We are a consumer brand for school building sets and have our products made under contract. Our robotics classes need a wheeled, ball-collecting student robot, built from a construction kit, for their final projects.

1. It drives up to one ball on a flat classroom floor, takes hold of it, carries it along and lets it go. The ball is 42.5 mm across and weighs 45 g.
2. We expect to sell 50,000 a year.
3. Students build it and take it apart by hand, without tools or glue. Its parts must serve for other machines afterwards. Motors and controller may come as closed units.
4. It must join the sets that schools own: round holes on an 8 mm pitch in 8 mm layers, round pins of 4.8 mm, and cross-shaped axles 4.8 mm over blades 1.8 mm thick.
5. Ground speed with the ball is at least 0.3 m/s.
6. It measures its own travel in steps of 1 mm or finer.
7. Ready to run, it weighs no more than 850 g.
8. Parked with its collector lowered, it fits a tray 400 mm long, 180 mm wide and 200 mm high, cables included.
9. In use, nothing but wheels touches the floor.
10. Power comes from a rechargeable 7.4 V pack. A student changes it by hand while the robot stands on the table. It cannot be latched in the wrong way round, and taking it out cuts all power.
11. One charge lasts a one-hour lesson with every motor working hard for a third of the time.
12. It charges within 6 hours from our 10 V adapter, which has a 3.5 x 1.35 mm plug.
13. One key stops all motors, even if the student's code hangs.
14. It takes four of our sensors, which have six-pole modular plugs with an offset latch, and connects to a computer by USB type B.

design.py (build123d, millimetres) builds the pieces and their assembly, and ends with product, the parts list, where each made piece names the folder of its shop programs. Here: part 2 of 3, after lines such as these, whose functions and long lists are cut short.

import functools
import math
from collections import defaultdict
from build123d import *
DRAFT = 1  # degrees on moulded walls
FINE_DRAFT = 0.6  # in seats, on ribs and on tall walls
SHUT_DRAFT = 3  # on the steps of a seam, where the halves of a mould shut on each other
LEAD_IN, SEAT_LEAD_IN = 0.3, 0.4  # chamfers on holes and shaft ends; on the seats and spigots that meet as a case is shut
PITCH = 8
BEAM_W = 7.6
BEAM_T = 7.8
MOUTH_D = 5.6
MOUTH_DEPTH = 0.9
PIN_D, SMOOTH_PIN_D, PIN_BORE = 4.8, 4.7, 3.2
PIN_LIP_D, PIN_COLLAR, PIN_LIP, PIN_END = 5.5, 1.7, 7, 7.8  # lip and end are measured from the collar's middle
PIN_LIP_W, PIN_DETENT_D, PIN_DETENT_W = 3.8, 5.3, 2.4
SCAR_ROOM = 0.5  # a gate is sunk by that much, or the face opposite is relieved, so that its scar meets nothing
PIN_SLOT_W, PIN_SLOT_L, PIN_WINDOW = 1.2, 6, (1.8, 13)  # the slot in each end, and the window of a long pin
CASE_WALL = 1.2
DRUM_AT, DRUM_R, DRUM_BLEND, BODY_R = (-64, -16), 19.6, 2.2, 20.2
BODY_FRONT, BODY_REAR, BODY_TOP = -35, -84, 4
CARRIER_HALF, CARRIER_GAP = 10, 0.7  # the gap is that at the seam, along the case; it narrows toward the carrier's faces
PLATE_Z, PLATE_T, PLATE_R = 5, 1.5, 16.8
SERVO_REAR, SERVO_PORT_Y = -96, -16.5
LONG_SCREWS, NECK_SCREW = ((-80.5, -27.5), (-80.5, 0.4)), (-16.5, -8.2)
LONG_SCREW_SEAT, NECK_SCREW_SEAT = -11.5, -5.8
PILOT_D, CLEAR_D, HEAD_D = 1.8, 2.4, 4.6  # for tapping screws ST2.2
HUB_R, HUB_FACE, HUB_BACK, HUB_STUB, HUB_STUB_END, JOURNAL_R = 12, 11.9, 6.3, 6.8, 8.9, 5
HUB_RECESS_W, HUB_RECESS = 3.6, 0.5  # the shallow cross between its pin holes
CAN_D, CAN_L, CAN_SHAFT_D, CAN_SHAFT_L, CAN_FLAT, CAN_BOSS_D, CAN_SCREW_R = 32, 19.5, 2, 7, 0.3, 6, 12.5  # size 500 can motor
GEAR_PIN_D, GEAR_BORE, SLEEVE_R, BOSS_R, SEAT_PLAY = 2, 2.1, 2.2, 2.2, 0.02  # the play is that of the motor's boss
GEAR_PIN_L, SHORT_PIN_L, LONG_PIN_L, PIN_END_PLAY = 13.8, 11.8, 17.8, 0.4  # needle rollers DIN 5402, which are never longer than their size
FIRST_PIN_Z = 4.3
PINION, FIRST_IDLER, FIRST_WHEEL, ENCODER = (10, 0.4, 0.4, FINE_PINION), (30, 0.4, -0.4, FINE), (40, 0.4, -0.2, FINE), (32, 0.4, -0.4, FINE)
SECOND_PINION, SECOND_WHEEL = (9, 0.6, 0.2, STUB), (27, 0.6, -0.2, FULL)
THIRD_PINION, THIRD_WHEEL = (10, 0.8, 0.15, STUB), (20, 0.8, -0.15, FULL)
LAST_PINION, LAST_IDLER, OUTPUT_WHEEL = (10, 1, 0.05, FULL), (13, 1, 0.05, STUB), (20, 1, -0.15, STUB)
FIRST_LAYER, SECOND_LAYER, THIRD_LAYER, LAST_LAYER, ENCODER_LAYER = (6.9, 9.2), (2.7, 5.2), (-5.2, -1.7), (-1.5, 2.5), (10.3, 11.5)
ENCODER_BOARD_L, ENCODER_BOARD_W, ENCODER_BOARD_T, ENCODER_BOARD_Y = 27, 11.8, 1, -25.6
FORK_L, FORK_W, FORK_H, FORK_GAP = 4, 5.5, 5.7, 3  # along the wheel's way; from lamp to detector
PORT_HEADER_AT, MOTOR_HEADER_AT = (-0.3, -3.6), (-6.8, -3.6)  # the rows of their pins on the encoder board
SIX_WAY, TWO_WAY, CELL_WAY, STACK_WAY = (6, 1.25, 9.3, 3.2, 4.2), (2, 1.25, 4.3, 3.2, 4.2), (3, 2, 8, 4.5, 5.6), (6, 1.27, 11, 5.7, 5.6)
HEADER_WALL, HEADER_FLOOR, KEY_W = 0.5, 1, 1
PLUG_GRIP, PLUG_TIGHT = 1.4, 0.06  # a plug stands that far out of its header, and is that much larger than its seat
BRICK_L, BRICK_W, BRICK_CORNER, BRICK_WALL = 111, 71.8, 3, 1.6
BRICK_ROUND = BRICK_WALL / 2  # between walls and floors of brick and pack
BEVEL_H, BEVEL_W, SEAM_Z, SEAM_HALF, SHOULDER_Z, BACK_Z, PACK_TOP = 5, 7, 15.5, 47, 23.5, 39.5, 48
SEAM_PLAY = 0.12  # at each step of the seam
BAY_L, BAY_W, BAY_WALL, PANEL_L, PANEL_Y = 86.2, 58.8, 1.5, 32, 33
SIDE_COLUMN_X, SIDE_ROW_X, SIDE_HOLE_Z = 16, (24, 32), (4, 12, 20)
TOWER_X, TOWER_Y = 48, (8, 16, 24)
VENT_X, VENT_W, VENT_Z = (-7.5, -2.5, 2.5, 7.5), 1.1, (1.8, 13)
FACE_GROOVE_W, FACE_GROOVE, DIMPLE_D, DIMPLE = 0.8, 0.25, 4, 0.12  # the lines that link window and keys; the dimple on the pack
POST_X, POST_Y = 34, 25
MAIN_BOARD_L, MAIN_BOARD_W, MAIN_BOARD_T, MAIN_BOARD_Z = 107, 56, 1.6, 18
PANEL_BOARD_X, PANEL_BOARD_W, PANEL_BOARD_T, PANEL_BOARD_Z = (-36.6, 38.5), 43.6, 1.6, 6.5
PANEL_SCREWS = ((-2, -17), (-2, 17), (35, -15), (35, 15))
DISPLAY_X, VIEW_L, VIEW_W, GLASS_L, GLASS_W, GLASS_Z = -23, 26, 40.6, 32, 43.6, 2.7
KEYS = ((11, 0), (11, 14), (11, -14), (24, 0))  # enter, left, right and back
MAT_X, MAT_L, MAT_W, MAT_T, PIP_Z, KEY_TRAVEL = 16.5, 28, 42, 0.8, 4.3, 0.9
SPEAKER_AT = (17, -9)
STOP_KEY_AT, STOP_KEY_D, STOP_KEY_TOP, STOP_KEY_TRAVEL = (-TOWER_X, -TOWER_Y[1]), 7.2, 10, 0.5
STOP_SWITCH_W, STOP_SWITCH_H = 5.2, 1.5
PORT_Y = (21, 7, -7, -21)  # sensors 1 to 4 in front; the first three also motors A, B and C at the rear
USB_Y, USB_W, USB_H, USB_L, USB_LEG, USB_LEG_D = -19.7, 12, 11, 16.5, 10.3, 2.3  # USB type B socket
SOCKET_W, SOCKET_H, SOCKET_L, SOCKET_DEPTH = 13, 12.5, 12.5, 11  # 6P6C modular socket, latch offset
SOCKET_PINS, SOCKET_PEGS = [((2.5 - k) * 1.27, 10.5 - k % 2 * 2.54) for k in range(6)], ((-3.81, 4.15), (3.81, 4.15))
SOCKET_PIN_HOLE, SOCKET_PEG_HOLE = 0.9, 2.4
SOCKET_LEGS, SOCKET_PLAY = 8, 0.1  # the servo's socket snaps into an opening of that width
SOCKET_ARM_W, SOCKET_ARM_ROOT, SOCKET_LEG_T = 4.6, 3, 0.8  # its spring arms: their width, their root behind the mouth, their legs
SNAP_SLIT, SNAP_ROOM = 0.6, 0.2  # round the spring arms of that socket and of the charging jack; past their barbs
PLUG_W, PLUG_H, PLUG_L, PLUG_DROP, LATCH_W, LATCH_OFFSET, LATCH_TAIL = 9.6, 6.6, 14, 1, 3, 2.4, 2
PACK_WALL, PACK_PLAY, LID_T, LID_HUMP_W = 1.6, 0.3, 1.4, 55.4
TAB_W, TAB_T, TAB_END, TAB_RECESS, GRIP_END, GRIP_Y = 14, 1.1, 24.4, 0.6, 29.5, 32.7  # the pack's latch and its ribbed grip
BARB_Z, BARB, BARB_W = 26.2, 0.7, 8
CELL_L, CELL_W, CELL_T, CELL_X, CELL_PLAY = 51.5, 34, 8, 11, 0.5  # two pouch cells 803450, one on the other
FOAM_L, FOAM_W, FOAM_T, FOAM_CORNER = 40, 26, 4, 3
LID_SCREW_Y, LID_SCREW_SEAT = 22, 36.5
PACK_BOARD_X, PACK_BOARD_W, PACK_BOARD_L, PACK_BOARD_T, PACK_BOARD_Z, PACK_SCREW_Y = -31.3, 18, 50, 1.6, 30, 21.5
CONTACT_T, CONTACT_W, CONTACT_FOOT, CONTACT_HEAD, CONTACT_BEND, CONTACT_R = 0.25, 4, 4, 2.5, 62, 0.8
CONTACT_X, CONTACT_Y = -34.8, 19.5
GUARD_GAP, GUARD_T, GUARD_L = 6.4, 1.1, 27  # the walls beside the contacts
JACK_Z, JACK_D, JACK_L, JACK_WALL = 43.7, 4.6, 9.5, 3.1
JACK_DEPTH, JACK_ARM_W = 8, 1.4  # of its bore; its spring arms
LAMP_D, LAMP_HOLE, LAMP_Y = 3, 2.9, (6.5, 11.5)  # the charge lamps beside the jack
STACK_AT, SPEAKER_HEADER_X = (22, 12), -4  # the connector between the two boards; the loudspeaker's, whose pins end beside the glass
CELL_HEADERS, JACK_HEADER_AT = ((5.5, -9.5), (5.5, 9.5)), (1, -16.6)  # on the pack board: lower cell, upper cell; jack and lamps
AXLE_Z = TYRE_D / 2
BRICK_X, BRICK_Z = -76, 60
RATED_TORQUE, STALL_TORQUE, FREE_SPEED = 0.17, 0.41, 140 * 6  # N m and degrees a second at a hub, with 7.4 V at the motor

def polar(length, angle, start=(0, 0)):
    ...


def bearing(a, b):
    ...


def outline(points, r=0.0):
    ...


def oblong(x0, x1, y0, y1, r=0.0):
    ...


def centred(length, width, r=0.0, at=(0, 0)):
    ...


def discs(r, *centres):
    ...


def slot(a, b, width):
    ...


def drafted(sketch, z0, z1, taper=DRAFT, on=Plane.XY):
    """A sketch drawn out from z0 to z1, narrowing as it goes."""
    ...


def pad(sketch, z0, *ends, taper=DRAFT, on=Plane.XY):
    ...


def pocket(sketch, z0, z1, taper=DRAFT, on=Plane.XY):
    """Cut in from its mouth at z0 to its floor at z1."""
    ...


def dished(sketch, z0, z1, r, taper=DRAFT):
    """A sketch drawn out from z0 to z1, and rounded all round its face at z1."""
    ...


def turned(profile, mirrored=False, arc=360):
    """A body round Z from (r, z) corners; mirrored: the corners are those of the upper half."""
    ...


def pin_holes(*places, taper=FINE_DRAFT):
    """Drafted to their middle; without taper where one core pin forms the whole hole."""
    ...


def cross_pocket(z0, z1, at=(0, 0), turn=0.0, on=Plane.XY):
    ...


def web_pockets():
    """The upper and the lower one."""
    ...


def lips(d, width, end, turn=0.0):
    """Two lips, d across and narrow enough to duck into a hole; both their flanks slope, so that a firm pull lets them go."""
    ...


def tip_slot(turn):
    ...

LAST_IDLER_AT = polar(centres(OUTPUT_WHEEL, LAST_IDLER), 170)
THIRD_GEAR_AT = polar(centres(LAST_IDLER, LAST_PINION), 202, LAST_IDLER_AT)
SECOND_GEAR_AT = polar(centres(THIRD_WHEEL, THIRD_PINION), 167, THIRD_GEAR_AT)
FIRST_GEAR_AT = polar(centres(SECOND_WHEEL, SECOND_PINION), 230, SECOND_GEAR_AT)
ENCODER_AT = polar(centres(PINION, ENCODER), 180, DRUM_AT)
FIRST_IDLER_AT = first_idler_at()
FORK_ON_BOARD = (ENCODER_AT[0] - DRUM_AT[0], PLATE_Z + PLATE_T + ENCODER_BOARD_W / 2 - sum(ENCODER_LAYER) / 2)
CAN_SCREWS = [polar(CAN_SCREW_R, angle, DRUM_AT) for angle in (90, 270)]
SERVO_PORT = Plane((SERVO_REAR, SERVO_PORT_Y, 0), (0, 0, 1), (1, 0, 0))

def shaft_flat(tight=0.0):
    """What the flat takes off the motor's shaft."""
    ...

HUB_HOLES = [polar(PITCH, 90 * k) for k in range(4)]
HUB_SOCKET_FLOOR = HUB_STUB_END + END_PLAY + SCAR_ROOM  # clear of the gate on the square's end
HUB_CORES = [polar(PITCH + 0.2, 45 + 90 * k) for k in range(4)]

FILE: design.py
def make_hub():
    """Pressed on the output gear's square, and kept on by the bush or bearer beside it; four pin holes on a 16 mm circle."""
    catch = PITCH - BEAM_T / 2 + MOUTH_DEPTH
    with BuildPart() as hub:
        pad(discs(HUB_R), HUB_BACK, HUB_FACE)
        fillet(hub.edges().group_by(Axis.Z)[-1], 0.2)
        pad(discs(PITCH - 0.4), HUB_BACK, catch, taper=0)
        pin_holes(*[(x, y, PITCH) for x, y in HUB_HOLES])
        socket = HUB_STUB - 0.06
        pocket(centred(socket, socket, 0.6), catch, HUB_SOCKET_FLOOR, FINE_DRAFT)
        pocket(centred(socket + 2 * LEAD_IN, socket + 2 * LEAD_IN, 0.6 + LEAD_IN), catch, catch + 1.5 * LEAD_IN, 45)
        for turn in (0, 90):
            pocket(centred(2 * PITCH, HUB_RECESS_W).rotate(Axis.Z, turn), HUB_FACE, HUB_FACE - HUB_RECESS)
        cross_pocket(HUB_FACE - HUB_RECESS, HUB_SOCKET_FLOOR)
        pocket(discs(2.2, *HUB_CORES), catch, HUB_FACE - 1.5)
    return hub.part


def make_can_motor():
    """Its face lies on z = 0, its shaft points up."""
    with BuildPart() as motor:
        pad(discs(CAN_D / 2), 0, -CAN_L, taper=0)
        fillet(motor.edges().group_by(Axis.Z)[-1], 0.9)
        pad(discs(CAN_BOSS_D / 2), 0, PLATE_T, -CAN_L - 1.2, taper=0)
        pad(centred(0.4, 2, at=(-CAN_SCREW_R, 3)), -CAN_L, -CAN_L - 2.5, taper=0)  # terminals
        pad(centred(0.4, 2, at=(-CAN_SCREW_R, -3)), -CAN_L, -CAN_L - 2.5, taper=0)
        pocket(discs(CAN_SHAFT_D / 2 + 0.02), PLATE_T, -CAN_L + 1, 0)
        pocket(discs(1, (0, CAN_SCREW_R), (0, -CAN_SCREW_R)), 0, -3.5, 0)
    return motor.part


def make_can_shaft():
    with BuildPart() as shaft:
        pad(discs(CAN_SHAFT_D / 2), -CAN_L + 1.1, CAN_SHAFT_L, taper=0)
        chamfer(shaft.edges().group_by(Axis.Z)[-1], 0.2)
        pocket(shaft_flat(), CAN_SHAFT_L, FIRST_LAYER[0] - PLATE_Z, 0)
    return shaft.part


def make_encoder_board():
    with BuildPart() as board:
        pad(centred(ENCODER_BOARD_L, ENCODER_BOARD_W), 0, ENCODER_BOARD_T, taper=0)
    return board.part


def make_optical_fork():
    with BuildPart() as fork:
        pad(centred(FORK_L, FORK_W), 0, FORK_H, taper=0)
        pocket(centred(FORK_L + 1, FORK_GAP), FORK_H, 1.2, 0)
    return fork.part


def needle_roller(length):
    with BuildPart() as pin:
        pad(discs(GEAR_PIN_D / 2), 0, length, taper=0)
        chamfer(pin.edges().filter_by(GeomType.CIRCLE), 0.2)
    return pin.part


def make_gear_pin():
    return needle_roller(GEAR_PIN_L)


def make_long_gear_pin():
    return needle_roller(LONG_PIN_L)


def make_short_gear_pin():
    return needle_roller(SHORT_PIN_L)


def pan_screw(d, length, head_d, head_h, point):
    with BuildPart() as screw:
        add(turned([(0, -length), (0.2 if point > 1 else d / 2 - point, -length), (d / 2, point - length), (d / 2, 0), (head_d / 2, 0),
            (head_d / 2, head_h / 2), (head_d / 3, head_h), (0, head_h)]))
        for size in ((d, 0.5), (0.5, d)):
            pocket(centred(*size), head_h, head_h / 2, 0)
    return screw.part


def tapping_screw(length):
    return pan_screw(2.2, length, 4.2, 1.8, 1.8)


def make_short_screw():
    return tapping_screw(6.5)


def make_brick_screw():
    return tapping_screw(9.5)


def make_case_screw():
    return tapping_screw(25)


def make_motor_screw():
    return pan_screw(2, 4, 4, 1.6, 0.25)


# ---------------------------------------------------------------- sockets and plugs (mouth at z = 0, latch toward +Y)
def socket_body():
    top = PLUG_H / 2 - PLUG_DROP
    with BuildPart() as socket:
        pad(centred(SOCKET_W, SOCKET_H), 0, SOCKET_L, taper=FINE_DRAFT)
        pocket(centred(PLUG_W + 0.1, PLUG_H + 0.1, at=(0, -PLUG_DROP)), 0, SOCKET_DEPTH + 0.05, 0)
        for z0, high in ((0, 1.8), (1, 2.6)):  # the latch's way, and the room behind its catch
            pocket(oblong(LATCH_OFFSET - LATCH_W / 2 - 0.1, LATCH_OFFSET + LATCH_W / 2 + 0.1, top, top + high), z0, SOCKET_DEPTH, 0)
    return socket.part


def make_socket():
    """Its legs and pegs pass through the main board."""
    under = Plane((0, -SOCKET_H / 2, 0), (1, 0, 0), (0, -1, 0))
    with BuildPart() as socket:
        add(socket_body())
        pad(discs(0.25, *SOCKET_PINS), -0.3, MAIN_BOARD_T + 1, taper=0, on=under)
        pad(discs(SOCKET_PEG_HOLE / 2 - 0.05, *SOCKET_PEGS), -0.3, MAIN_BOARD_T + 0.6, taper=FINE_DRAFT, on=under)
    return socket.part


def make_snap_in_socket():
    """Two spring arms, slit out of its sides and back, hook their barbed legs behind the wall that it stands against."""
    leg, half, lean = SOCKET_LEGS / 2 - SOCKET_PLAY, SOCKET_ARM_W / 2, (CARRIER_HALF + PLATE_Z) * math.tan(math.radians(FINE_DRAFT))
    heel, catch = leg - SOCKET_LEG_T, BODY_REAR + CASE_WALL + 0.2 + lean + SNAP_ROOM - SERVO_REAR
    with BuildPart() as socket:
        add(socket_body())
        with BuildSketch(mode=Mode.PRIVATE) as slits:
            for way in (1, -1):
                add(oblong(way * (heel - SNAP_SLIT), way * SOCKET_W, -half - SNAP_SLIT, half + SNAP_SLIT))
                add(oblong(way * heel, way * SOCKET_W, -half, half), mode=Mode.SUBTRACT)
        pocket(slits.sketch, SOCKET_L, SOCKET_ARM_ROOT, 0)
        with BuildSketch(Plane.XZ):
            for way in (1, -1):
                add(outline([(way * x, z) for x, z in ((heel, SOCKET_L), (leg, SOCKET_L), (leg, catch), (leg + 0.6, catch),
                    (leg - 0.2, catch + 1), (heel, catch + 1))]))
        extrude(amount=half, both=True)
    return socket.part


def make_plug():
    top, back = PLUG_H / 2 - PLUG_DROP, SOCKET_DEPTH - PLUG_L
    tail = back - LATCH_TAIL
    with BuildPart() as plug:
        pad(centred(PLUG_W, PLUG_H, 0.3, (0, -PLUG_DROP)), back, SOCKET_DEPTH, taper=0)
        with BuildSketch(Plane.YZ.offset(LATCH_OFFSET)):
            Polygon((top - 0.1, 10.5), (top - 0.1, 8.5), (top + 0.9, 2), (top + 1, tail), (top + 1.7, tail), (top + 1.7, 1.1), (top + 2.3, 1.1),
                (top + 0.6, 10), align=None)
        extrude(amount=LATCH_W / 2, both=True)
        pocket(slot((-2.1, -PLUG_DROP), (2.1, -PLUG_DROP), 2.4), back, 5, 0)  # takes the flat cable
    return plug.part


def make_usb_socket():
    """USB type B."""
    with BuildPart() as socket:
        pad(oblong(-USB_W / 2, USB_W / 2, -USB_H / 2, USB_H / 2), 0, USB_L, taper=0)
        pocket(outline([(-4.2, -3.9), (4.2, -3.9), (4.2, 2.4), (2.7, 3.9), (-2.7, 3.9), (-4.2, 2.4)]), 0, 9, 0)
        pad(centred(5.6, 3.2), 9, 1, taper=0)
    return socket.part


# ---------------------------------------------------------------- connectors inside (a header's back on z = 0, its row along X, its key toward +Y)
def ways(kind):
    """Where the contacts lie along the row."""
    count, pitch = kind[:2]
    return [(k - (count - 1) / 2) * pitch for k in range(count)]


def plug_end(kind):
    return kind[-1] + PLUG_GRIP


def plug_outline(kind, tight=0.0):
    length, width = kind[2:4]
    with BuildSketch() as sketch:
        Rectangle(length - 2 * HEADER_WALL + tight, width - 2 * HEADER_WALL + tight)
        add(oblong(-KEY_W / 2, KEY_W / 2, 0, width / 2))
    return sketch.sketch


def header(kind):
    length, width, depth = kind[2:]
    with BuildPart() as body:
        pad(centred(length, width), 0, depth, taper=0)
        pocket(plug_outline(kind), depth, HEADER_FLOOR, 0)
        pocket(centred(length - 2 * (HEADER_WALL - LEAD_IN), width - 2 * (HEADER_WALL - LEAD_IN)), depth, depth - 1.5 * LEAD_IN, 45)
    return body.part


def lead_plug(kind, end=None):
    """As it sits in its header."""
    with BuildPart() as body:
        pad(plug_outline(kind, PLUG_TIGHT), HEADER_FLOOR, end or plug_end(kind), taper=0)
    return body.part


def make_six_way_header():
    return header(SIX_WAY)


def make_six_way_plug():
    return lead_plug(SIX_WAY)


def make_two_way_header():
    return header(TWO_WAY)


def make_two_way_plug():
    return lead_plug(TWO_WAY)


def make_cell_header():
    return header(CELL_WAY)


def make_cell_plug():
    return lead_plug(CELL_WAY)


def make_stacking_header():
    return header(STACK_WAY)


def make_stacking_socket():
    """It spans the gap from the display board's header to the main board."""
    return lead_plug(STACK_WAY, MAIN_BOARD_Z - PANEL_BOARD_Z - PANEL_BOARD_T)


# ---------------------------------------------------------------- brick
POSTS = [(sx * POST_X, sy * POST_Y) for sx in (1, -1) for sy in (1, -1)]
TOWERS = [(sx * TOWER_X, sy * y) for sx in (1, -1) for sy in (1, -1) for y in TOWER_Y]
BAY_FLOOR = SHOULDER_Z - BRICK_WALL
MAIN_BOARD_TOP = MAIN_BOARD_Z + MAIN_BOARD_T
PORT_Z = MAIN_BOARD_Z - SOCKET_H / 2
HOLE_Y = BRICK_W / 2 - BEAM_T / 2  # middle of the side holes' length
CATCH_Y = HOLE_Y - BEAM_T / 2 + MOUTH_DEPTH
SIDE_HOLES = [(sx * x, z) for sx in (1, -1) for x, z in [(SIDE_COLUMN_X, z) for z in SIDE_HOLE_Z] + [(x, SIDE_HOLE_Z[0]) for x in SIDE_ROW_X]]
CONTACT_WINDOWS = [centred(CONTACT_W + 2, 10, 1, (CONTACT_X, way * (CONTACT_Y - 9))) for way in (1, -1)]
LID_SCREWS = [(0, way * LID_SCREW_Y) for way in (1, -1)]
PACK_SCREWS = [(PACK_BOARD_X, way * PACK_SCREW_Y) for way in (1, -1)]
PORTS = [(-1, y) for y in PORT_Y[:3]] + [(1, y) for y in PORT_Y]  # end -1: the rear
PACK_FLOOR = SHOULDER_Z + PACK_WALL
BAY_OUT = BAY_W / 2 + BAY_WALL  # the bay wall's outer face at its rim
TAB_Y = BAY_OUT - TAB_T - 0.1  # the latch's inner face
LID_SEAT, LID_ROOF = LID_SCREW_SEAT + PACK_WALL, PACK_TOP - PACK_WALL
CELL_Z = (PACK_FLOOR + LID_ROOF) / 2 - CELL_T
USB_Z = MAIN_BOARD_Z - USB_H / 2


def brick_plan(inset=0.0):
    return centred(BRICK_L - 2 * inset, BRICK_W - 2 * inset, BRICK_CORNER - inset)


def key_outlines(grow=0.0):
    enter, left, right, back = KEYS
    arrow = (-5.5 - 2 * grow, -4 - grow), (5.5 + 2 * grow, -4 - grow), (0, 5 + 2 * grow)
    arrows = [outline([(x + way * dx, y + way * dy) for dx, dy in arrow], 1) for (x, y), way in ((left, 1), (right, -1))]
    return [centred(11 + 2 * grow, 11 + 2 * grow, 1.5, enter), *arrows, centred(6 + 2 * grow, 11 + 2 * grow, 1.5, back)]


def front_body(inset):
    """The bevelled face with its sides; with an inset, the room inside."""
    lean = (SEAM_Z - BEVEL_H) * math.tan(math.radians(DRAFT))
    with BuildPart() as body:
        for z, length, width in ((inset, BRICK_L - 4 - 1.2 * inset, BRICK_W - 2 * BEVEL_W - 1.2 * inset),
                (BEVEL_H + inset / 2, BRICK_L - 2 * inset, BRICK_W - 2 * lean - 2 * inset),
                (SEAM_Z, BRICK_L + 2 * lean - 2 * inset, BRICK_W - 2 * inset)):
            with BuildSketch(Plane.XY.offset(z)):
                RectangleRounded(length, width, BRICK_CORNER - inset)
        loft(ruled=True)
        if inset:
            levels = body.edges().filter_by(Plane.XY).group_by(Axis.Z)
            fillet(levels[0] + levels[1], BRICK_ROUND)
    return body.part


def end_cuts():
    """Where the back's end walls reach down to the bevel."""
    step = SEAM_HALF - SEAM_PLAY - (SEAM_Z - BEVEL_H) * math.tan(math.radians(SHUT_DRAFT))
    return [drafted(oblong(way * step, way * BRICK_L, -BRICK_W, BRICK_W), SEAM_Z, BEVEL_H, SHUT_DRAFT)[0] for way in (1, -1)]


def side_cut():
    """Where the front's side walls reach up to the seam."""
    return drafted(centred(2 * SEAM_HALF, 2 * BRICK_W), BEVEL_H, SEAM_Z, SHUT_DRAFT)[0]


def vent_outlines():
    return [oblong(x - VENT_W / 2, x + VENT_W / 2, *VENT_Z) for x in VENT_X]

def make_brick_front():
    top = SIDE_HOLE_Z[2] + BEAM_W / 2
    with BuildPart() as front:
        add(front_body(0))
        add(front_body(BRICK_WALL), mode=Mode.SUBTRACT)
        add(end_cuts(), mode=Mode.SUBTRACT)
        # an L of five pin holes at each end of each side
        with BuildPart(mode=Mode.PRIVATE) as lug:
            x0, x1, x2 = SIDE_COLUMN_X - BEAM_W / 2, SIDE_COLUMN_X + BEAM_W / 2, SIDE_ROW_X[-1] + BEAM_W / 2
            pad(oblong(x0, x1, CATCH_Y, BRICK_W / 2 - 1), SIDE_HOLE_Z[0], top, 0.2, taper=FINE_DRAFT)
            pad(oblong(x0, x2, CATCH_Y, BRICK_W / 2 - 0.1), SIDE_HOLE_Z[0], SIDE_HOLE_Z[0] + BEAM_W / 2, 0.2, taper=FINE_DRAFT)
            pad(oblong(x0, x1, BRICK_W / 2 - 1.4, BRICK_W / 2 + 0.02), SEAM_Z, top, SIDE_HOLE_Z[0], taper=FINE_DRAFT)
            with BuildSketch(Plane.XZ):
                add(slot((SIDE_COLUMN_X, SIDE_HOLE_Z[0]), (SIDE_COLUMN_X, SIDE_HOLE_Z[2]), BEAM_W + 0.1))
                add(slot((SIDE_COLUMN_X, SIDE_HOLE_Z[0]), (SIDE_ROW_X[-1], SIDE_HOLE_Z[0]), BEAM_W + 0.1))
            extrude(amount=-BRICK_W, mode=Mode.INTERSECT)
            with BuildSketch(Plane.YZ.offset(x0)):  # fills the corner between lug and bevel
                Polygon((CATCH_Y, 0.9), (CATCH_Y + 4, SIDE_HOLE_Z[0]), (CATCH_Y, SIDE_HOLE_Z[0]), align=None)
            extrude(amount=x2 - x0)
        for half in (lug.part, lug.part.mirror(Plane.YZ)):
            add([half, half.mirror(Plane.XZ)])
        for way in (1, -1):  # between the columns the wall rises to their tops
            pad(oblong(-SIDE_COLUMN_X, SIDE_COLUMN_X, way * (BRICK_W / 2 - BRICK_WALL), way * BRICK_W / 2), SEAM_Z, top, taper=FINE_DRAFT)
        for way in (1, -1):
            on = Plane((0, way * HOLE_Y, 0), (1, 0, 0), (0, -1, 0))
            pin_holes(*[on.location * Pos(x, z) for x, z in SIDE_HOLES], taper=0)
            webs = [Location((sx * SIDE_COLUMN_X, z + PITCH / 2), 90) for sx in (1, -1)
                for z in SIDE_HOLE_Z[:2]] + [Pos(sx * (x - PITCH / 2), SIDE_HOLE_Z[0]) for sx in (1, -1) for x in SIDE_ROW_X]
            add([web_pockets()[way > 0].moved(on.location * web * Pos(0, 0, -way * 0.2)) for web in webs], mode=Mode.SUBTRACT)
        for vent in vent_outlines():  # the loudspeaker's slots
            pocket(vent, BRICK_W / 2 + 0.1, BRICK_W / 2 - 5, FINE_DRAFT, Plane.XZ)
        for opening in (centred(VIEW_L, VIEW_W, 1, (DISPLAY_X, 0)), *key_outlines(0.25)):
            pocket(opening, 0, BRICK_WALL, 0)
        (enter, _), _, _, (back, _) = KEYS
        for x0, x1, y in ((DISPLAY_X, enter, 0), (enter, back, 4.5), (enter, back, -4.5)):
            pocket(oblong(x0, x1, y - FACE_GROOVE_W / 2, y + FACE_GROOVE_W / 2), 0, FACE_GROOVE, 5 * DRAFT)
        # posts for the two boards
        pad(discs(2.6, *POSTS), BRICK_WALL, MAIN_BOARD_Z, taper=FINE_DRAFT)
        pocket(discs(PILOT_D / 2, *POSTS), MAIN_BOARD_Z, BRICK_WALL + 2, FINE_DRAFT)
        pad(discs(2.3, *PANEL_SCREWS), BRICK_WALL, PANEL_BOARD_Z)
        pocket(discs(PILOT_D / 2, *PANEL_SCREWS), PANEL_BOARD_Z, BRICK_WALL - 0.5, FINE_DRAFT)
    return front.part


def back_body(inset):
    with BuildPart() as body:
        pad(brick_plan(inset), BEVEL_H, SHOULDER_Z - inset, taper=FINE_DRAFT)
        fillet(body.edges().group_by(Axis.Z)[-1], 2.6 - inset)
    return body.part


def column_notches():
    """Where the front's columns of pin holes rise into the back."""
    half, top = PITCH / 2 + 0.2, SIDE_HOLE_Z[2] + PITCH / 2
    return [drafted(oblong(sx * (SIDE_COLUMN_X - half), sx * (SIDE_COLUMN_X + half), sy * (CATCH_Y - 1.4), sy * BRICK_W), SEAM_Z, top, SHUT_DRAFT)[0]
        for sx in (1, -1) for sy in (1, -1)]


def panel_notches():
    """Where the front's wall rises between the columns: the notch in the shoulder, and the room under it."""
    return [(oblong(-SIDE_COLUMN_X, SIDE_COLUMN_X, way * (BRICK_W / 2 - inset), way * BRICK_W), top) for way in (1, -1)
        for inset, top in ((BRICK_WALL + 0.3, SIDE_HOLE_Z[2] + PITCH / 2), (2 * BRICK_WALL + 0.3, BAY_FLOOR))]


def port_windows(end):
    """end 1: the front; end -1: the rear."""
    middles = [(y, PORT_Z) for y in PORT_Y] if end > 0 else [(y, PORT_Z) for y in PORT_Y[:3]] + [(USB_Y, USB_Z)]
    return [centred(PLUG_W + 1.6, SOCKET_H - 2.4, 0.5, at) for at in middles]


def barb_room(way):
    """Under the ledge that holds the pack's latch; it spreads toward the bay's floor, most where it is open to the bay."""
    ledge, half, back = BARB_Z + 0.2, BARB_W / 2 + 0.45, BAY_OUT + BARB + PACK_PLAY + 0.05
    spread, lean = ((ledge - BAY_FLOOR) * math.tan(math.radians(angle)) for angle in (SHUT_DRAFT, FINE_DRAFT))
    return loft([oblong(-half - wider, half + wider, way * (BAY_OUT - 0.55 - wider), way * (back + deeper)).moved(Pos(0, 0, z))
        for z, wider, deeper in ((BAY_FLOOR, spread, lean), (ledge, 0, 0))], ruled=True, mode=Mode.PRIVATE)


def make_brick_back():
    lean = (BACK_Z - BAY_FLOOR) * math.tan(math.radians(FINE_DRAFT))
    with BuildPart() as back:
        add(back_body(0))
        add(back_body(BRICK_WALL), mode=Mode.SUBTRACT)
        add(side_cut(), mode=Mode.SUBTRACT)
        # battery bay, with a raised panel on each side and a tower of three holes at each corner
        pad(centred(BAY_L + 2 * (BAY_WALL + lean), 2 * (BAY_OUT + lean), 2), BAY_FLOOR + 0.5, BACK_Z, taper=FINE_DRAFT)
        pad(centred(PANEL_L, 2 * PANEL_Y, 0.5), BAY_FLOOR + 0.5, BACK_Z, taper=FINE_DRAFT)
        for k in range(0, len(TOWERS), len(TOWER_Y)):
            pad(slot(TOWERS[k], TOWERS[k + len(TOWER_Y) - 1], BEAM_W + 2 * lean), BAY_FLOOR + 0.5, BACK_Z, taper=FINE_DRAFT)
        pocket(centred(BAY_L, BAY_W, 1), BACK_Z, SHOULDER_Z, FINE_DRAFT)
        pocket(centred(2 * SCAR_ROOM, 7, 0.3, (BAY_L / 2, 0)), BACK_Z, BACK_Z - 2.5)  # clears the gate on the pack's tray
        pin_holes(*[(x, y, BACK_Z - BEAM_T / 2) for x, y in TOWERS])
        pocket(discs(MOUTH_D / 2 + 0.1, *TOWERS), BAY_FLOOR - 0.5, BACK_Z - BEAM_T + 0.2, FINE_DRAFT)
        add(column_notches(), mode=Mode.SUBTRACT)
        for notch, top in panel_notches():
            pocket(notch, SEAM_Z, top, FINE_DRAFT)
        for way in (1, -1):  # the way of the pack's latch, the notch for its grip, and the room for its barb
            pocket(oblong(-TAB_W / 2 - 0.6, TAB_W / 2 + 0.6, way * (BAY_W / 2 - 1), way * (BAY_OUT + lean)), BACK_Z, SHOULDER_Z, FINE_DRAFT)
            half, floor = TAB_W / 2 + 0.1, GRIP_END - 0.7
            notch = outline([(-half, floor), (half, floor), (half + 0.3, PACK_TOP), (-half - 0.3, PACK_TOP)], 3)
            pocket(notch, -way * BRICK_W / 2, -way * BAY_W / 2, 0, Plane.XZ)
            add(barb_room(way), mode=Mode.SUBTRACT)
            for window in port_windows(way):
                pocket(window, way * BRICK_L / 2, way * (BRICK_L / 2 - 2), 0, Plane.YZ)
        # screw seats and windows for the contacts in the bay's floor
        pad(discs(3.4, *POSTS), BAY_FLOOR, MAIN_BOARD_TOP)
        pocket(discs(HEAD_D / 2, *POSTS), SHOULDER_Z, MAIN_BOARD_TOP + BRICK_WALL)
        pocket(discs(CLEAR_D / 2, *POSTS), SHOULDER_Z, MAIN_BOARD_TOP, 0)
        for window, way in zip(CONTACT_WINDOWS, (1, -1)):
            pocket(window, SHOULDER_Z, BAY_FLOOR, 0)
            pad(centred(CONTACT_W, 1.4, at=(CONTACT_X, way * (CONTACT_Y - 1.2))), BAY_FLOOR, MAIN_BOARD_TOP + CONTACT_T)  # holds the contact's foot down
            # a guard beside the contacts, on which a pack that is put in the wrong way round stops
            pad(centred(GUARD_T, GUARD_L, at=(CONTACT_X + way * (GUARD_GAP + GUARD_T) / 2, 0)), SHOULDER_Z, PACK_BOARD_Z - 0.3, taper=FINE_DRAFT)
    return back.part


def make_window():
    with BuildPart() as window:
        pad(centred(GLASS_L - 2, GLASS_W, 1, (DISPLAY_X, 0)), BRICK_WALL, GLASS_Z, taper=0)
        pad(centred(VIEW_L - 0.2, VIEW_W - 0.2, 1, (DISPLAY_X, 0)), BRICK_WALL, 0.3)
    return window.part


def mat_outline(inset=0.0):
    return centred(MAT_L - 2 * inset, MAT_W - 2 * inset, 2.2 - inset, (MAT_X, 0))


def make_key_mat():
    sheet = BRICK_WALL + MAT_T
    with BuildPart() as mat:
        pad(mat_outline(), BRICK_WALL, PANEL_BOARD_Z)
        pocket(mat_outline(1.2), PANEL_BOARD_Z, sheet)
        for key in key_outlines():
            pad(key, BRICK_WALL, -0.8, taper=2 * DRAFT)
        pad(discs(1.5, *KEYS), sheet, PIP_Z)  # pips over the switches
    return mat.part


def make_stop_key():
    """Its stem slides in a tower's pin hole, whose top lies on z = 0, down to the switch; its lips spring out under the hole."""
    foot, r, head = MAIN_BOARD_TOP + STOP_SWITCH_H + 0.1 - BACK_Z, SMOOTH_PIN_D / 2, STOP_KEY_D / 2
    with BuildPart() as key:
        add(turned([(0, foot), (r - LEAD_IN, foot), (r, foot + LEAD_IN), (r, STOP_KEY_TRAVEL), (head, STOP_KEY_TRAVEL),
            (head, STOP_KEY_TOP - LEAD_IN), (head - LEAD_IN, STOP_KEY_TOP), (0, STOP_KEY_TOP)]))
        lips(PIN_DETENT_D, PIN_DETENT_W, -PIN_END)
        pocket(discs(PIN_BORE / 2), STOP_KEY_TOP, foot + 1.5, 0)
        pocket(tip_slot(0), -PIN_WINDOW[0], -PIN_WINDOW[1], 0)
    return key.part


def make_stop_switch():
    """It stands on z = 0."""
    with BuildPart() as switch:
        pad(centred(STOP_SWITCH_W, STOP_SWITCH_W), 0, STOP_SWITCH_H - 0.6, taper=0)
        pad(discs(1), 0, STOP_SWITCH_H, taper=0)
    return switch.part


def make_display():
    with BuildPart() as display:
        pad(centred(GLASS_L, GLASS_W, at=(DISPLAY_X, 0)), GLASS_Z, PANEL_BOARD_Z, taper=0)
    return display.part


def make_loudspeaker():
    """Its magnet stands on z = 0."""
    with BuildPart() as speaker:
        add(turned([(0, 0), (5, 0), (5, 1.5), (7.7, 1.5), (8.1, 3), (10, 3), (10, 4), (8.4, 4), (3.6, 2.8), (0, 3.6)]))
    return speaker.part


# The boards are drawn parts side up; in the brick that side faces the display.
def under_socket(end, y, spots):
    """Where a socket's legs or pegs meet the main board; the sockets at the front are those at the rear, turned half round."""
    return [(end * (MAIN_BOARD_L / 2 - behind), -y - end * aside) for aside, behind in spots]


def make_main_board():
    with BuildPart() as board:
        pad(centred(MAIN_BOARD_L, MAIN_BOARD_W, 1), 0, MAIN_BOARD_T, taper=0)
        pocket(discs(CLEAR_D / 2, *POSTS), 0, MAIN_BOARD_T, 0)
        pocket(discs(USB_LEG_D / 2, *[(USB_LEG - MAIN_BOARD_L / 2, way * USB_W / 2 - USB_Y) for way in (1, -1)]), 0, MAIN_BOARD_T, 0)  # for the shield
        for d, spots in ((SOCKET_PIN_HOLE, SOCKET_PINS), (SOCKET_PEG_HOLE, SOCKET_PEGS)):
            pocket(discs(d / 2, *[at for port in PORTS for at in under_socket(*port, spots)]), 0, MAIN_BOARD_T, 0)
    return board.part


def make_display_board():
    with BuildPart() as board:
        pad(oblong(*PANEL_BOARD_X, -PANEL_BOARD_W / 2, PANEL_BOARD_W / 2, 1), 0, PANEL_BOARD_T, taper=0)
        pocket(discs(CLEAR_D / 2, *PANEL_SCREWS), 0, PANEL_BOARD_T, 0)
    return board.part


def make_pack_board():
    with BuildPart() as board:
        pad(centred(PACK_BOARD_W, PACK_BOARD_L, 1), 0, PACK_BOARD_T, taper=0)
        pocket(discs(CLEAR_D / 2, (0, PACK_SCREW_Y), (0, -PACK_SCREW_Y)), 0, PACK_BOARD_T, 0)
    return board.part


CONTACT_RISE = PACK_BOARD_Z - MAIN_BOARD_TOP - CONTACT_T
CONTACT_LEG = (CONTACT_RISE - 2 * (CONTACT_R + CONTACT_T / 2) * (1 - math.cos(math.radians(CONTACT_BEND)))) / math.sin(math.radians(CONTACT_BEND))
CONTACT_RUN = 2 * (CONTACT_R + CONTACT_T / 2) * math.sin(math.radians(CONTACT_BEND)) + CONTACT_LEG * math.cos(math.radians(CONTACT_BEND))


def make_battery_contact():
    """A cranked leaf: its foot is soldered on z = 0, its head presses on the pack's pad."""
    with BuildPart() as contact:
        with BuildSketch(Plane.XZ):
            with BuildLine():
                sides = []
                for y, first, second in ((0, CONTACT_R + CONTACT_T, CONTACT_R), (CONTACT_T, CONTACT_R, CONTACT_R + CONTACT_T)):
                    foot = Line((0, y), (CONTACT_FOOT, y))
                    heel = JernArc(foot @ 1, foot % 1, first, CONTACT_BEND)
                    leg = PolarLine(heel @ 1, CONTACT_LEG, CONTACT_BEND)
                    knee = JernArc(leg @ 1, leg % 1, second, -CONTACT_BEND)
                    sides.append(PolarLine(knee @ 1, CONTACT_HEAD, 0) @ 1)
                Line((0, 0), (0, CONTACT_T))
                Line(*sides)
            make_face()
        extrude(amount=CONTACT_W / 2, both=True)
    return contact.part


def tray_plan(inset=0.0):
    return centred(BAY_L - 2 * (PACK_PLAY + inset), BAY_W - 2 * (PACK_PLAY + inset), max(2.4 - inset, 1.2))


def make_pack_tray():
    with BuildPart() as tray:
        add(dished(tray_plan(), BACK_Z, SHOULDER_Z, PACK_WALL, FINE_DRAFT))
        add(dished(tray_plan(PACK_WALL), BACK_Z, PACK_FLOOR, BRICK_ROUND, FINE_DRAFT), mode=Mode.SUBTRACT)
        for way in (1, -1):
            # the latch gives way into a recess, whose floor stops it
            pocket(oblong(-TAB_W / 2 - 0.5, TAB_W / 2 + 0.5, way * (BAY_W / 2 - PACK_PLAY - TAB_RECESS - 0.15), way * BAY_W), SHOULDER_Z, BACK_Z,
                FINE_DRAFT)
            # walls round the cells
            fence = [centred(1.4, 12, at=(CELL_X + way * (CELL_L / 2 + CELL_PLAY + 0.7), 0))]
            fence += [centred(10, 1.4, at=(CELL_X + x, way * (CELL_W / 2 + CELL_PLAY + 0.7))) for x in (-0.4 * CELL_L, 0.4 * CELL_L)]
            for wall in fence:
                pad(wall, PACK_FLOOR, BACK_Z, taper=FINE_DRAFT)
        pad(discs(2.3, *PACK_SCREWS), PACK_FLOOR, PACK_BOARD_Z)
        pocket(discs(PILOT_D / 2, *PACK_SCREWS), PACK_BOARD_Z, PACK_FLOOR - 0.6, FINE_DRAFT)
        pad(discs(3.6, *LID_SCREWS), PACK_FLOOR, LID_SEAT)
        pocket(discs(HEAD_D / 2 + 0.1, *LID_SCREWS), SHOULDER_Z, LID_SCREW_SEAT)
        pocket(discs(CLEAR_D / 2, *LID_SCREWS), LID_SCREW_SEAT, LID_SEAT, 0)
        pocket(centred(GUARD_GAP + 2 * GUARD_T + 1, GUARD_L + 1, 0.4, (CONTACT_X, 0)), PACK_FLOOR, SHOULDER_Z, 0)
    return tray.part


def lid_plan(inset=0.0):
    return centred(BAY_L - 2 * inset, LID_HUMP_W - 2 * inset, 3.5 - inset)


def lamp_holes():
    return discs(LAMP_HOLE / 2, *[(y, JACK_Z) for y in LAMP_Y])


def make_pack_lid():
    deck, face = BACK_Z + LID_T, TAB_Y + TAB_T
    with BuildPart() as lid:
        pad(lid_plan(), BACK_Z, PACK_TOP)
        fillet(lid.edges().group_by(Axis.Z)[-1], 0.8)
        pad(centred(BAY_L + 1.6, 2 * BAY_OUT, 2), BACK_Z, deck)
        pad(tray_plan(PACK_WALL + 0.15), BACK_Z, BACK_Z - 1.5)  # locates it in the tray
        add(dished(centred(BAY_L - 2 * JACK_WALL, LID_HUMP_W - 2.8, 1.5), BACK_Z - 1.5, LID_ROOF, BRICK_ROUND), mode=Mode.SUBTRACT)
        pad(discs(2.5, *LID_SCREWS), LID_ROOF, LID_SEAT, taper=FINE_DRAFT)
        pocket(discs(PILOT_D / 2, *LID_SCREWS), LID_SEAT, BACK_Z + 5, FINE_DRAFT)
        for way in (1, -1):  # a latch on each side: pressing its ribs takes the barb from under its ledge
            tongue = (TAB_Y, BACK_Z), (TAB_Y + 0.16, TAB_END), (face, TAB_END), (face, BACK_Z)
            barb = (face, TAB_END), (BAY_OUT + BARB, BARB_Z - 0.4), (BAY_OUT + BARB, BARB_Z), (face, BARB_Z)
            for corners, width in ((tongue, TAB_W), (barb, BARB_W)):
                with BuildSketch(Plane.YZ):
                    Polygon(*[(way * y, z) for y, z in corners], align=None)
                extrude(amount=width / 2, both=True)
            for k in range(6):
                half, z = TAB_W / 2 - (0.4 if k else 1.6), GRIP_END + 1.6 * k
                pad(oblong(-half, half, way * face, way * GRIP_Y), z, z + 1, taper=0)
        pocket(discs(JACK_D / 2 + 0.05, (0, JACK_Z)), -BAY_L / 2 - 0.1, -BAY_L / 2 + JACK_WALL + 0.6, 0, Plane.YZ)
        pocket(lamp_holes(), -BAY_L / 2 - 0.1, -BAY_L / 2 + JACK_WALL + 0.6, 0, Plane.YZ)
        pocket(discs(DIMPLE_D / 2), PACK_TOP, PACK_TOP - DIMPLE, 45)
    return lid.part


def make_cell():
    with BuildPart() as cell:
        pad(centred(CELL_L, CELL_W), 0, CELL_T, taper=0)
        fillet(cell.edges().filter_by(Axis.X), 2)
    return cell.part


def make_cell_pad():
    """One under the cells and one over them, drawn at their free thickness: the lid squeezes them by a third; the cells can still swell."""
    with BuildPart() as foam:
        pad(centred(FOAM_L, FOAM_W, FOAM_CORNER), 0, FOAM_T, taper=0)
    return foam.part


def make_charging_jack():
    """Its bezel bears on z = 0; on each side a barbed spring arm, slit free up to the closed end, snaps behind the wall."""
    r, half, catch = JACK_D / 2, JACK_ARM_W / 2, JACK_WALL + (JACK_Z - BACK_Z) * math.tan(math.radians(DRAFT)) + SNAP_ROOM
    with BuildPart() as jack:
        add(turned([(0, 0.8), (0.6, 0.8), (0.6, JACK_DEPTH), (1.8, JACK_DEPTH), (1.8, -0.6), (r + 0.4, -0.6), (r + 0.4, 0), (r, 0), (r, JACK_L),
            (0, JACK_L)]))
        with BuildSketch(mode=Mode.PRIVATE) as slit:
            add(oblong(-half - SNAP_SLIT, half + SNAP_SLIT, catch - SNAP_SLIT, JACK_DEPTH))
            add(oblong(-half, half, catch, JACK_DEPTH), mode=Mode.SUBTRACT)
        for way in (1, -1):
            pocket(slit.sketch, way * r, way * r / 2, 0, Plane.YZ)
        with BuildSketch(Plane.XZ):
            for way in (1, -1):
                add(outline([(way * (r - 0.3), catch), (way * (r + 0.5), catch), (way * (r - 0.3), catch + 3)]))
        extrude(amount=half, both=True)
    return jack.part


def make_lamp():
    """Its flange bears on z = 0 from below."""
    with BuildPart() as lamp:
        pad(discs(LAMP_D / 2), 0, 4.3, taper=0)
        fillet(lamp.edges().group_by(Axis.Z)[-1], 1.2)
        pad(discs(LAMP_D / 2 + 0.4), 0, -1, taper=0)
    return lamp.part


# ---------------------------------------------------------------- the model: places, bodies, joins and order of assembly
PLACES, BODIES = defaultdict(list), defaultdict(list, chassis=[])
JOINS, JOINTS, COUPLES, LOOPS, DRIVES, TOOLS, WIRES = [], [], [], [], [], [], []
UP, DOWN, AHEAD, BEHIND = Vector(0, 0, 1), Vector(0, 0, -1), Vector(1, 0, 0), Vector(-1, 0, 0)
LEFT, RIGHT = 1, -1


def spot(x, y, z):
    return Vector(x, y, AXLE_Z + z)


def across(side):
    return Vector(0, side, 0)


def sideways(at, y, turn=0.0, face=RIGHT):
    """A place at the point (x, z) of the side view: the piece's Z points to that side, its X is turned up from the front."""
    dx, dz = polar(1, turn)
    return Plane(spot(at[0], y, at[1]), (dx, 0, dz), across(face)).location


def placed(origin, x_dir, z_dir):
    return Plane(origin, x_dir, z_dir).location


def point(place, *local):
    return (place * Pos(*local)).position


def heading(place, *local):
    return point(place, *local) - place.position


def numbers(vector):
    return [round(v, 4) for v in vector]


def put(steps, piece, place, way=None, travel=30, body="chassis", path=None, **joins):
    """Sets one copy down as the next of these steps; joins: the copies that it is snapped, pressed or soldered to."""
    PLACES[piece].append(place)
    copy = f"{piece}-{len(PLACES[piece])}"
    BODIES[body].append(copy)
    JOINS.extend([copy, other, kind] for kind, others in joins.items() for other in others)
    steps.append({"put": [copy]} | ({"path": [numbers(move) for move in path]} if path else {"from": numbers(way), "travel": travel} if way else {}))
    return copy


def put_group(steps, name, its_steps, way=None, travel=60):
    steps.append({"group": name, "steps": its_steps})
    steps.append({"put": ["@" + name]} | ({"from": numbers(way), "travel": travel} if way else {}))


def hinge(name, on, at, axis, moves=None, **more):
    JOINTS.append({"name": name, "type": "hinge", "on": on, "moves": moves or name, "at": numbers(at), "axis": numbers(axis)} | more)


def wire(d, colour, points, first=None, last=None):
    ways = [first or points[1] - points[0], *[(c - b).normalized() + (b - a).normalized() for a, b, c in zip(points, points[1:], points[2:])],
        last or points[-1] - points[-2]]
    WIRES.append({"d": d, "finish": colour, "through": [["chassis", numbers(p), numbers(way.normalized())] for p, way in zip(points, ways)]})


def lead(d, colour, place, corners):
    """A wire that runs straight between its bends, each of three diameters' radius."""
    corners, through = [point(place, *corner) for corner in corners], []
    ways = [(b - a).normalized() for a, b in zip(corners, corners[1:])]
    for corner, before, after in zip(corners[1:], ways, ways[1:]):
        reach = 3 * d * math.tan(math.radians(before.get_angle(after) / 2))
        through += [(corner - before * reach, before), (corner + after * reach, after)]
    WIRES.append({"d": d, "finish": colour, "through": [["chassis", numbers(p), numbers(way)]
        for p, way in [(corners[0], ways[0]), *through, (corners[-1], ways[-1])]]})


def upright(board, at, turn=0.0):
    """The place of a header that stands on a board's face, with its pins at that spot."""
    return board * Location(at, turn)


def lying(board, at, way):
    """The place of a two-way header that lies on a board's face behind its pins, open toward that way along X."""
    return board * placed((at[0] - way * HEADER_FLOOR, at[1], TWO_WAY[3] / 2), (0, way, 0), (way, 0, 0))


def plug_in(steps, piece, into, place):
    return put(steps, piece, place, heading(place, 0, 0, 1), 4, press=[into])


def lead_ends(place, kind):
    """Where the wires leave a plug."""
    return [tuple(point(place, x, 0, plug_end(kind))) for x in ways(kind)]


ENCODER_BOARD = placed((DRUM_AT[0], ENCODER_BOARD_Y, PLATE_Z + PLATE_T + ENCODER_BOARD_W / 2), (1, 0, 0), (0, 1, 0))
PORT_HEADER = upright(ENCODER_BOARD * Pos(0, 0, ENCODER_BOARD_T), PORT_HEADER_AT)
MOTOR_HEADER = lying(ENCODER_BOARD * Pos(0, 0, ENCODER_BOARD_T), MOTOR_HEADER_AT, -1)
PANEL_BACK, PACK_BOARD_TOP = Pos(0, 0, PANEL_BOARD_Z + PANEL_BOARD_T), Pos(PACK_BOARD_X, 0, PACK_BOARD_Z + PACK_BOARD_T)
SPEAKER_HEADER, STACK = lying(PANEL_BACK, (SPEAKER_HEADER_X, SPEAKER_AT[1]), 1), upright(PANEL_BACK, STACK_AT)
JACK_HEADER, CELL_PLUGS = upright(PACK_BOARD_TOP, JACK_HEADER_AT), [upright(PACK_BOARD_TOP, at, 90) for at in CELL_HEADERS]


def servo_wires(place):
    """The socket's flat six-wire lead and the motor's two leads rise through the motor plate to their plugs, clear of all wheels and seats."""
    d, riser, terminal_z = 0.8, BODY_REAR + 3, PLATE_Z - CAN_L - 1.8
    for k, ((x, y, z), colour) in enumerate(zip(lead_ends(PORT_HEADER, SIX_WAY), ("white", "black", "red", "green", "yellow", "blue"))):
        lane, level = ENCODER_AT[1] + 4.7 + k * 0.9, (2.5 - k) * 0.9
        lead(d, f"{colour} plastic", place, [(x, y, z), (x, lane, z), (riser, lane, z), (riser, lane, level), (riser, SERVO_PORT_Y, level),
            (SERVO_REAR + SOCKET_L, SERVO_PORT_Y, level)])
    for k, ((x, y, z), colour) in enumerate(zip(sorted(lead_ends(MOTOR_HEADER, TWO_WAY), key=lambda end: end[2]), ("red", "black"))):
        drop = riser + 1.9 - k * 0.9
        lead(d, f"{colour} plastic", place, [(x, y, z), (drop, y, z), (drop, y, terminal_z),
            (DRUM_AT[0] - CAN_SCREW_R - 0.2, DRUM_AT[1] + (-3, 3)[k], terminal_z)])


def brick_wires(place):
    """The leads of loudspeaker, cells, jack and lamps."""
    for (x, y, z), colour in zip(lead_ends(SPEAKER_HEADER, TWO_WAY), ("red", "black")):
        lead(0.6, f"{colour} plastic", place, [(x, y, z), (SPEAKER_AT[0] - 7.7, y, z)])
    d, tab = 1.2, CELL_X - CELL_L / 2
    for plug, lower in zip(CELL_PLUGS, (True, False)):
        for (x, y, z), colour in zip(lead_ends(plug, CELL_WAY), ("black", "yellow", "red")):  # minus, thermistor, plus
            over, level = z + 3 * d + 0.1, CELL_Z + CELL_T / 2
            down = [(tab - 3 * d - 0.1, y, over), (tab - 3 * d - 0.1, y, level), (tab, y, level)] if lower else [(tab, y, over)]
            lead(d, f"{colour} plastic", place, [(x, y, z), (x, y, over), *down])
    # a loop of slack lets the lid stand aside while its plug is pushed on
    d, lamp_back, loop = 0.7, -BAY_L / 2 + JACK_WALL + 1, PACK_SCREW_Y + 1
    tags = [(lamp_back, y + way * 1.2) for y in LAMP_Y[::-1] for way in (1, -1)] + [(-BAY_L / 2 + JACK_L, way * 1.2) for way in (1, -1)]
    for (x, y, z), tag, colour in zip(lead_ends(JACK_HEADER, SIX_WAY), tags, ("white", "green", "white", "yellow", "red", "black")):
        back = z + 3 * d + 0.1
        lead(d, f"{colour} plastic", place, [(*tag, JACK_Z), (x, tag[1], JACK_Z), (x, loop, JACK_Z), (x, loop, back), (x, y, back), (x, y, z)])


def servo(name, place, hub_turn=0.0, **travel):
    """One servo with its gear train; gives its steps, and the copies that the model is pinned to."""
    up, steps, core, pcb = heading(place, 0, 0, 1), [], [], []
    # each wheel is turned so that its gap meets the tooth of the one before it
    train = {"hub": ((0, 0), hub_turn)}
    meshes = [("last idler", LAST_IDLER_AT, LAST_IDLER, "hub", OUTPUT_WHEEL), ("third gear", THIRD_GEAR_AT, LAST_PINION, "last idler", LAST_IDLER),
        ("second gear", SECOND_GEAR_AT, THIRD_PINION, "third gear", THIRD_WHEEL),
              ("first gear", FIRST_GEAR_AT, SECOND_PINION, "second gear", SECOND_WHEEL),
              ("first idler", FIRST_IDLER_AT, FIRST_IDLER, "first gear", FIRST_WHEEL), ("rotor", DRUM_AT, PINION, "first idler", FIRST_IDLER),
              ("encoder", ENCODER_AT, ENCODER, "rotor", PINION)]
    for shaft, at, rim, mate, mate_rim in meshes:
        toward = bearing(train[mate][0], at)
        train[shaft] = at, toward + 180 + (180 - (train[mate][1] - toward) * mate_rim[0]) / rim[0]
    wheels, joint = {}, {shaft: name if shaft == "hub" else f"{name} {shaft}" for shaft in train}

    def put_wheel(into, piece, shaft, **how):
        wheels[shaft] = put(into, piece, place * Location(*train[shaft]), up, body=joint[shaft], **how)

    carrier = put(core, "Motor carrier", place)
    port = place * SERVO_PORT.location
    socket = put(core, "Snap-in socket", port, heading(place, -1, 0, 0), snap=[carrier])
    motor = put(core, "Can motor", place * Pos(*DRUM_AT, PLATE_Z), -up)
    rotor = put([], "Can motor shaft", place * Location(*train["rotor"]) * Pos(0, 0, PLATE_Z), body=joint["rotor"])
    core[-1]["put"].append(rotor)
    for at in CAN_SCREWS:  # locked by a dry polyamide patch on the thread (DIN 267-28), which leaves the ABS plate unharmed
        put(core, "Motor screw", place * Pos(*at, PLATE_Z + PLATE_T), up)
    put(core, "Short gear pin", place * Pos(*FIRST_IDLER_AT, PLATE_Z), up)
    put_wheel(core, "First idler", "first idler")
    board, face = put(pcb, "Encoder board", place * ENCODER_BOARD), heading(place, 0, 1, 0)
    put(pcb, "Optical fork", place * ENCODER_BOARD * Pos(*FORK_ON_BOARD, ENCODER_BOARD_T), face, solder=[board])
    headers = [(f"{kind} plug", put(pcb, f"{kind} header", place * at, face, solder=[board]), place * at)
        for kind, at in (("Six-way", PORT_HEADER), ("Two-way", MOTOR_HEADER))]
    put_group(core, f"{name} encoder board", pcb, up, 20)
    put_wheel(core, "Encoder wheel", "encoder", path=[face * 5, up * 20])
    put(core, "Short gear pin", place * Pos(*ENCODER_AT, PLATE_Z), up)
    put_wheel(core, "Motor pinion", "rotor", press=[rotor])
    for connector in headers:
        plug_in(core, *connector)

    motor_side, pin_foot = put(steps, "Motor-side case", place), -(GEAR_PIN_L + PIN_END_PLAY) / 2
    for at in (LAST_IDLER_AT, THIRD_GEAR_AT):
        put(steps, "Gear pin", place * Pos(*at, pin_foot), up)
    put(steps, "Long gear pin", place * Pos(*SECOND_GEAR_AT, -(LONG_PIN_L + PIN_END_PLAY) / 2), up)
    put(steps, "Gear pin", place * Pos(*FIRST_GEAR_AT, FIRST_PIN_Z + pin_foot), up)
    # Teeth, pins and both output journals get a silicone grease with PTFE, which ABS bears; the encoder wheel's windows stay clean.
    for piece, shaft in (("Third gear", "third gear"), ("Last idler", "last idler"), ("Output gear", "hub"), ("Second gear", "second gear")):
        put_wheel(steps, piece, shaft)
    put_group(steps, f"{name} motor unit", core, up, 45)
    put_wheel(steps, "First gear", "first gear")
    gear_side = put(steps, "Gear-side case", place, up)
    for at in LONG_SCREWS:
        put(steps, "Case screw", place * Pos(*at, LONG_SCREW_SEAT) * Rot(180, 0, 0), -up, 40)
    put(steps, "Short screw", place * Pos(*NECK_SCREW, NECK_SCREW_SEAT) * Rot(180, 0, 0), -up)
    hubs = [put(steps, "Hub", place * Rot(0, 0, hub_turn) * Rot(flip, 0, 0), way, body=name, press=[wheels["hub"]])
        for flip, way in ((0, up), (180, -up))]

    for shaft, (at, _) in train.items():
        hinge(joint[shaft], "chassis", point(place, *at, 0), up, **(travel if shaft == "hub" else {}))
    COUPLES.extend({"follows": joint[shaft], "drive": joint[mate], "ratio": -mate_rim[0] / rim[0], "between": [wheels[shaft], wheels[mate]]}
        for shaft, _, rim, mate, mate_rim in meshes)
    DRIVES.append({"joint": name, "by": [motor, rotor], "rated": RATED_TORQUE, "peak": STALL_TORQUE, "speed": FREE_SPEED, "brake": False})
    servo_wires(place)
    gear_face = round(up.Y)
    return steps, {"case": {gear_face: gear_side, -gear_face: motor_side}, "hub": {gear_face: hubs[0], -gear_face: hubs[1]}, "neck": motor_side,
        "carrier": carrier, "output": wheels["hub"], "socket": socket, "port": port}


def put_plug(steps, socket, port):
    return put(steps, "Plug", port, heading(port, 0, 0, -1), 15, snap=[socket])

def brick():
    """The controller, face down, with its pack on top."""
    place, steps, panel, main, pack, charger, lid_steps = Pos(spot(BRICK_X, 0, BRICK_Z)), [], [], [], [], [], []
    face_down = Rot(180, 0, 0)
    front = put(steps, "Brick front", place)
    put(steps, "Window", place, UP)
    put(steps, "Key mat", place, UP)
    panel_board = put(panel, "Display board", place * Pos(0, 0, PANEL_BOARD_Z + PANEL_BOARD_T) * face_down)
    put(panel, "Display", place, DOWN, solder=[panel_board])
    put(panel, "Loudspeaker", place * Pos(*SPEAKER_AT, PANEL_BOARD_Z + PANEL_BOARD_T), UP, glue=[panel_board])
    stack = put(panel, "Stacking header", place * STACK, UP, solder=[panel_board])
    plug_in(panel, "Two-way plug", put(panel, "Two-way header", place * SPEAKER_HEADER, UP, solder=[panel_board]), place * SPEAKER_HEADER)
    put_group(steps, "display unit", panel, UP, 30)
    for at in PANEL_SCREWS:
        put(steps, "Short screw", place * Pos(*at, PANEL_BOARD_Z + PANEL_BOARD_T), UP)
    main_board = put(main, "Main board", place * Pos(0, 0, MAIN_BOARD_TOP) * face_down)
    ports = [place * placed((end * MAIN_BOARD_L / 2, y, PORT_Z), (0, end, 0), (-end, 0, 0)) for end, y in PORTS]
    sockets = [put(main, "Socket", port, DOWN, solder=[main_board]) for port in ports]
    put(main, "USB socket", place * placed((-MAIN_BOARD_L / 2, USB_Y, USB_Z), (0, -1, 0), (1, 0, 0)), DOWN, solder=[main_board])
    for way in (1, -1):
        put(main, "Battery contact", place * Location((CONTACT_X, way * CONTACT_Y, MAIN_BOARD_TOP), (0, 0, -90 * way)), UP, solder=[main_board])
    put(main, "Stop switch", place * Pos(*STOP_KEY_AT, MAIN_BOARD_TOP), UP, solder=[main_board])
    put(main, "Stacking socket", place * STACK, DOWN, solder=[main_board], press=[stack])
    put_group(steps, "main unit", main, UP, 30)
    back = put(steps, "Brick back", place, UP, 40)
    for at in POSTS:
        put(steps, "Brick screw", place * Pos(*at, MAIN_BOARD_TOP + BRICK_WALL), UP)
    put(steps, "Stop key", place * Pos(*STOP_KEY_AT, BACK_Z), UP, snap=[back])
    tray = put(pack, "Pack tray", place)
    pack_board = put(charger, "Pack board", place * Pos(PACK_BOARD_X, 0, PACK_BOARD_Z))
    headers = [(f"{kind} plug", put(charger, f"{kind} header", place * at, UP, solder=[pack_board]), place * at)
        for kind, at in (*[("Cell", at) for at in CELL_PLUGS], ("Six-way", JACK_HEADER))]
    put_group(pack, "charger", charger, UP, 20)
    for at in PACK_SCREWS:
        put(pack, "Short screw", place * Pos(*at, PACK_BOARD_Z + PACK_BOARD_T), UP)
    put(pack, "Cell pad", place * Pos(CELL_X, 0, PACK_FLOOR), UP, glue=[tray])
    for k in range(2):
        put(pack, "Cell", place * Pos(CELL_X, 0, CELL_Z + k * CELL_T), UP)
    for connector in headers:
        plug_in(pack, *connector)
    lid = put(lid_steps, "Pack lid", place, snap=[back])
    put(lid_steps, "Charging jack", place * placed((-BAY_L / 2, 0, JACK_Z), (0, 1, 0), (1, 0, 0)), BEHIND, 12, snap=[lid])
    for piece, y in zip(("Red lamp", "Green lamp"), LAMP_Y):
        put(lid_steps, piece, place * placed((-BAY_L / 2 + JACK_WALL, y, JACK_Z), (0, 1, 0), (-1, 0, 0)), AHEAD, 8, press=[lid])
    put(lid_steps, "Cell pad", place * Pos(CELL_X, 0, LID_ROOF - FOAM_T), DOWN, glue=[lid])
    put_group(pack, "pack lid", lid_steps, UP, 20)
    for at in LID_SCREWS:
        put(pack, "Short screw", place * Pos(*at, LID_SCREW_SEAT) * face_down, DOWN)
    put_group(steps, "pack", pack, UP, 30)
    for socket, port in list(zip(sockets, ports))[:3]:
        put_plug(steps, socket, port)
    brick_wires(place)
    return steps, front


def pin(steps, piece, at, y, toward, into, turn=0.0, body="chassis"):
    """A pin with its collar at y, pushed into the copies that lie there; its long end points toward that side."""
    return put(steps, piece, sideways(at, y, turn, toward), across(toward), 20, body, snap=into)
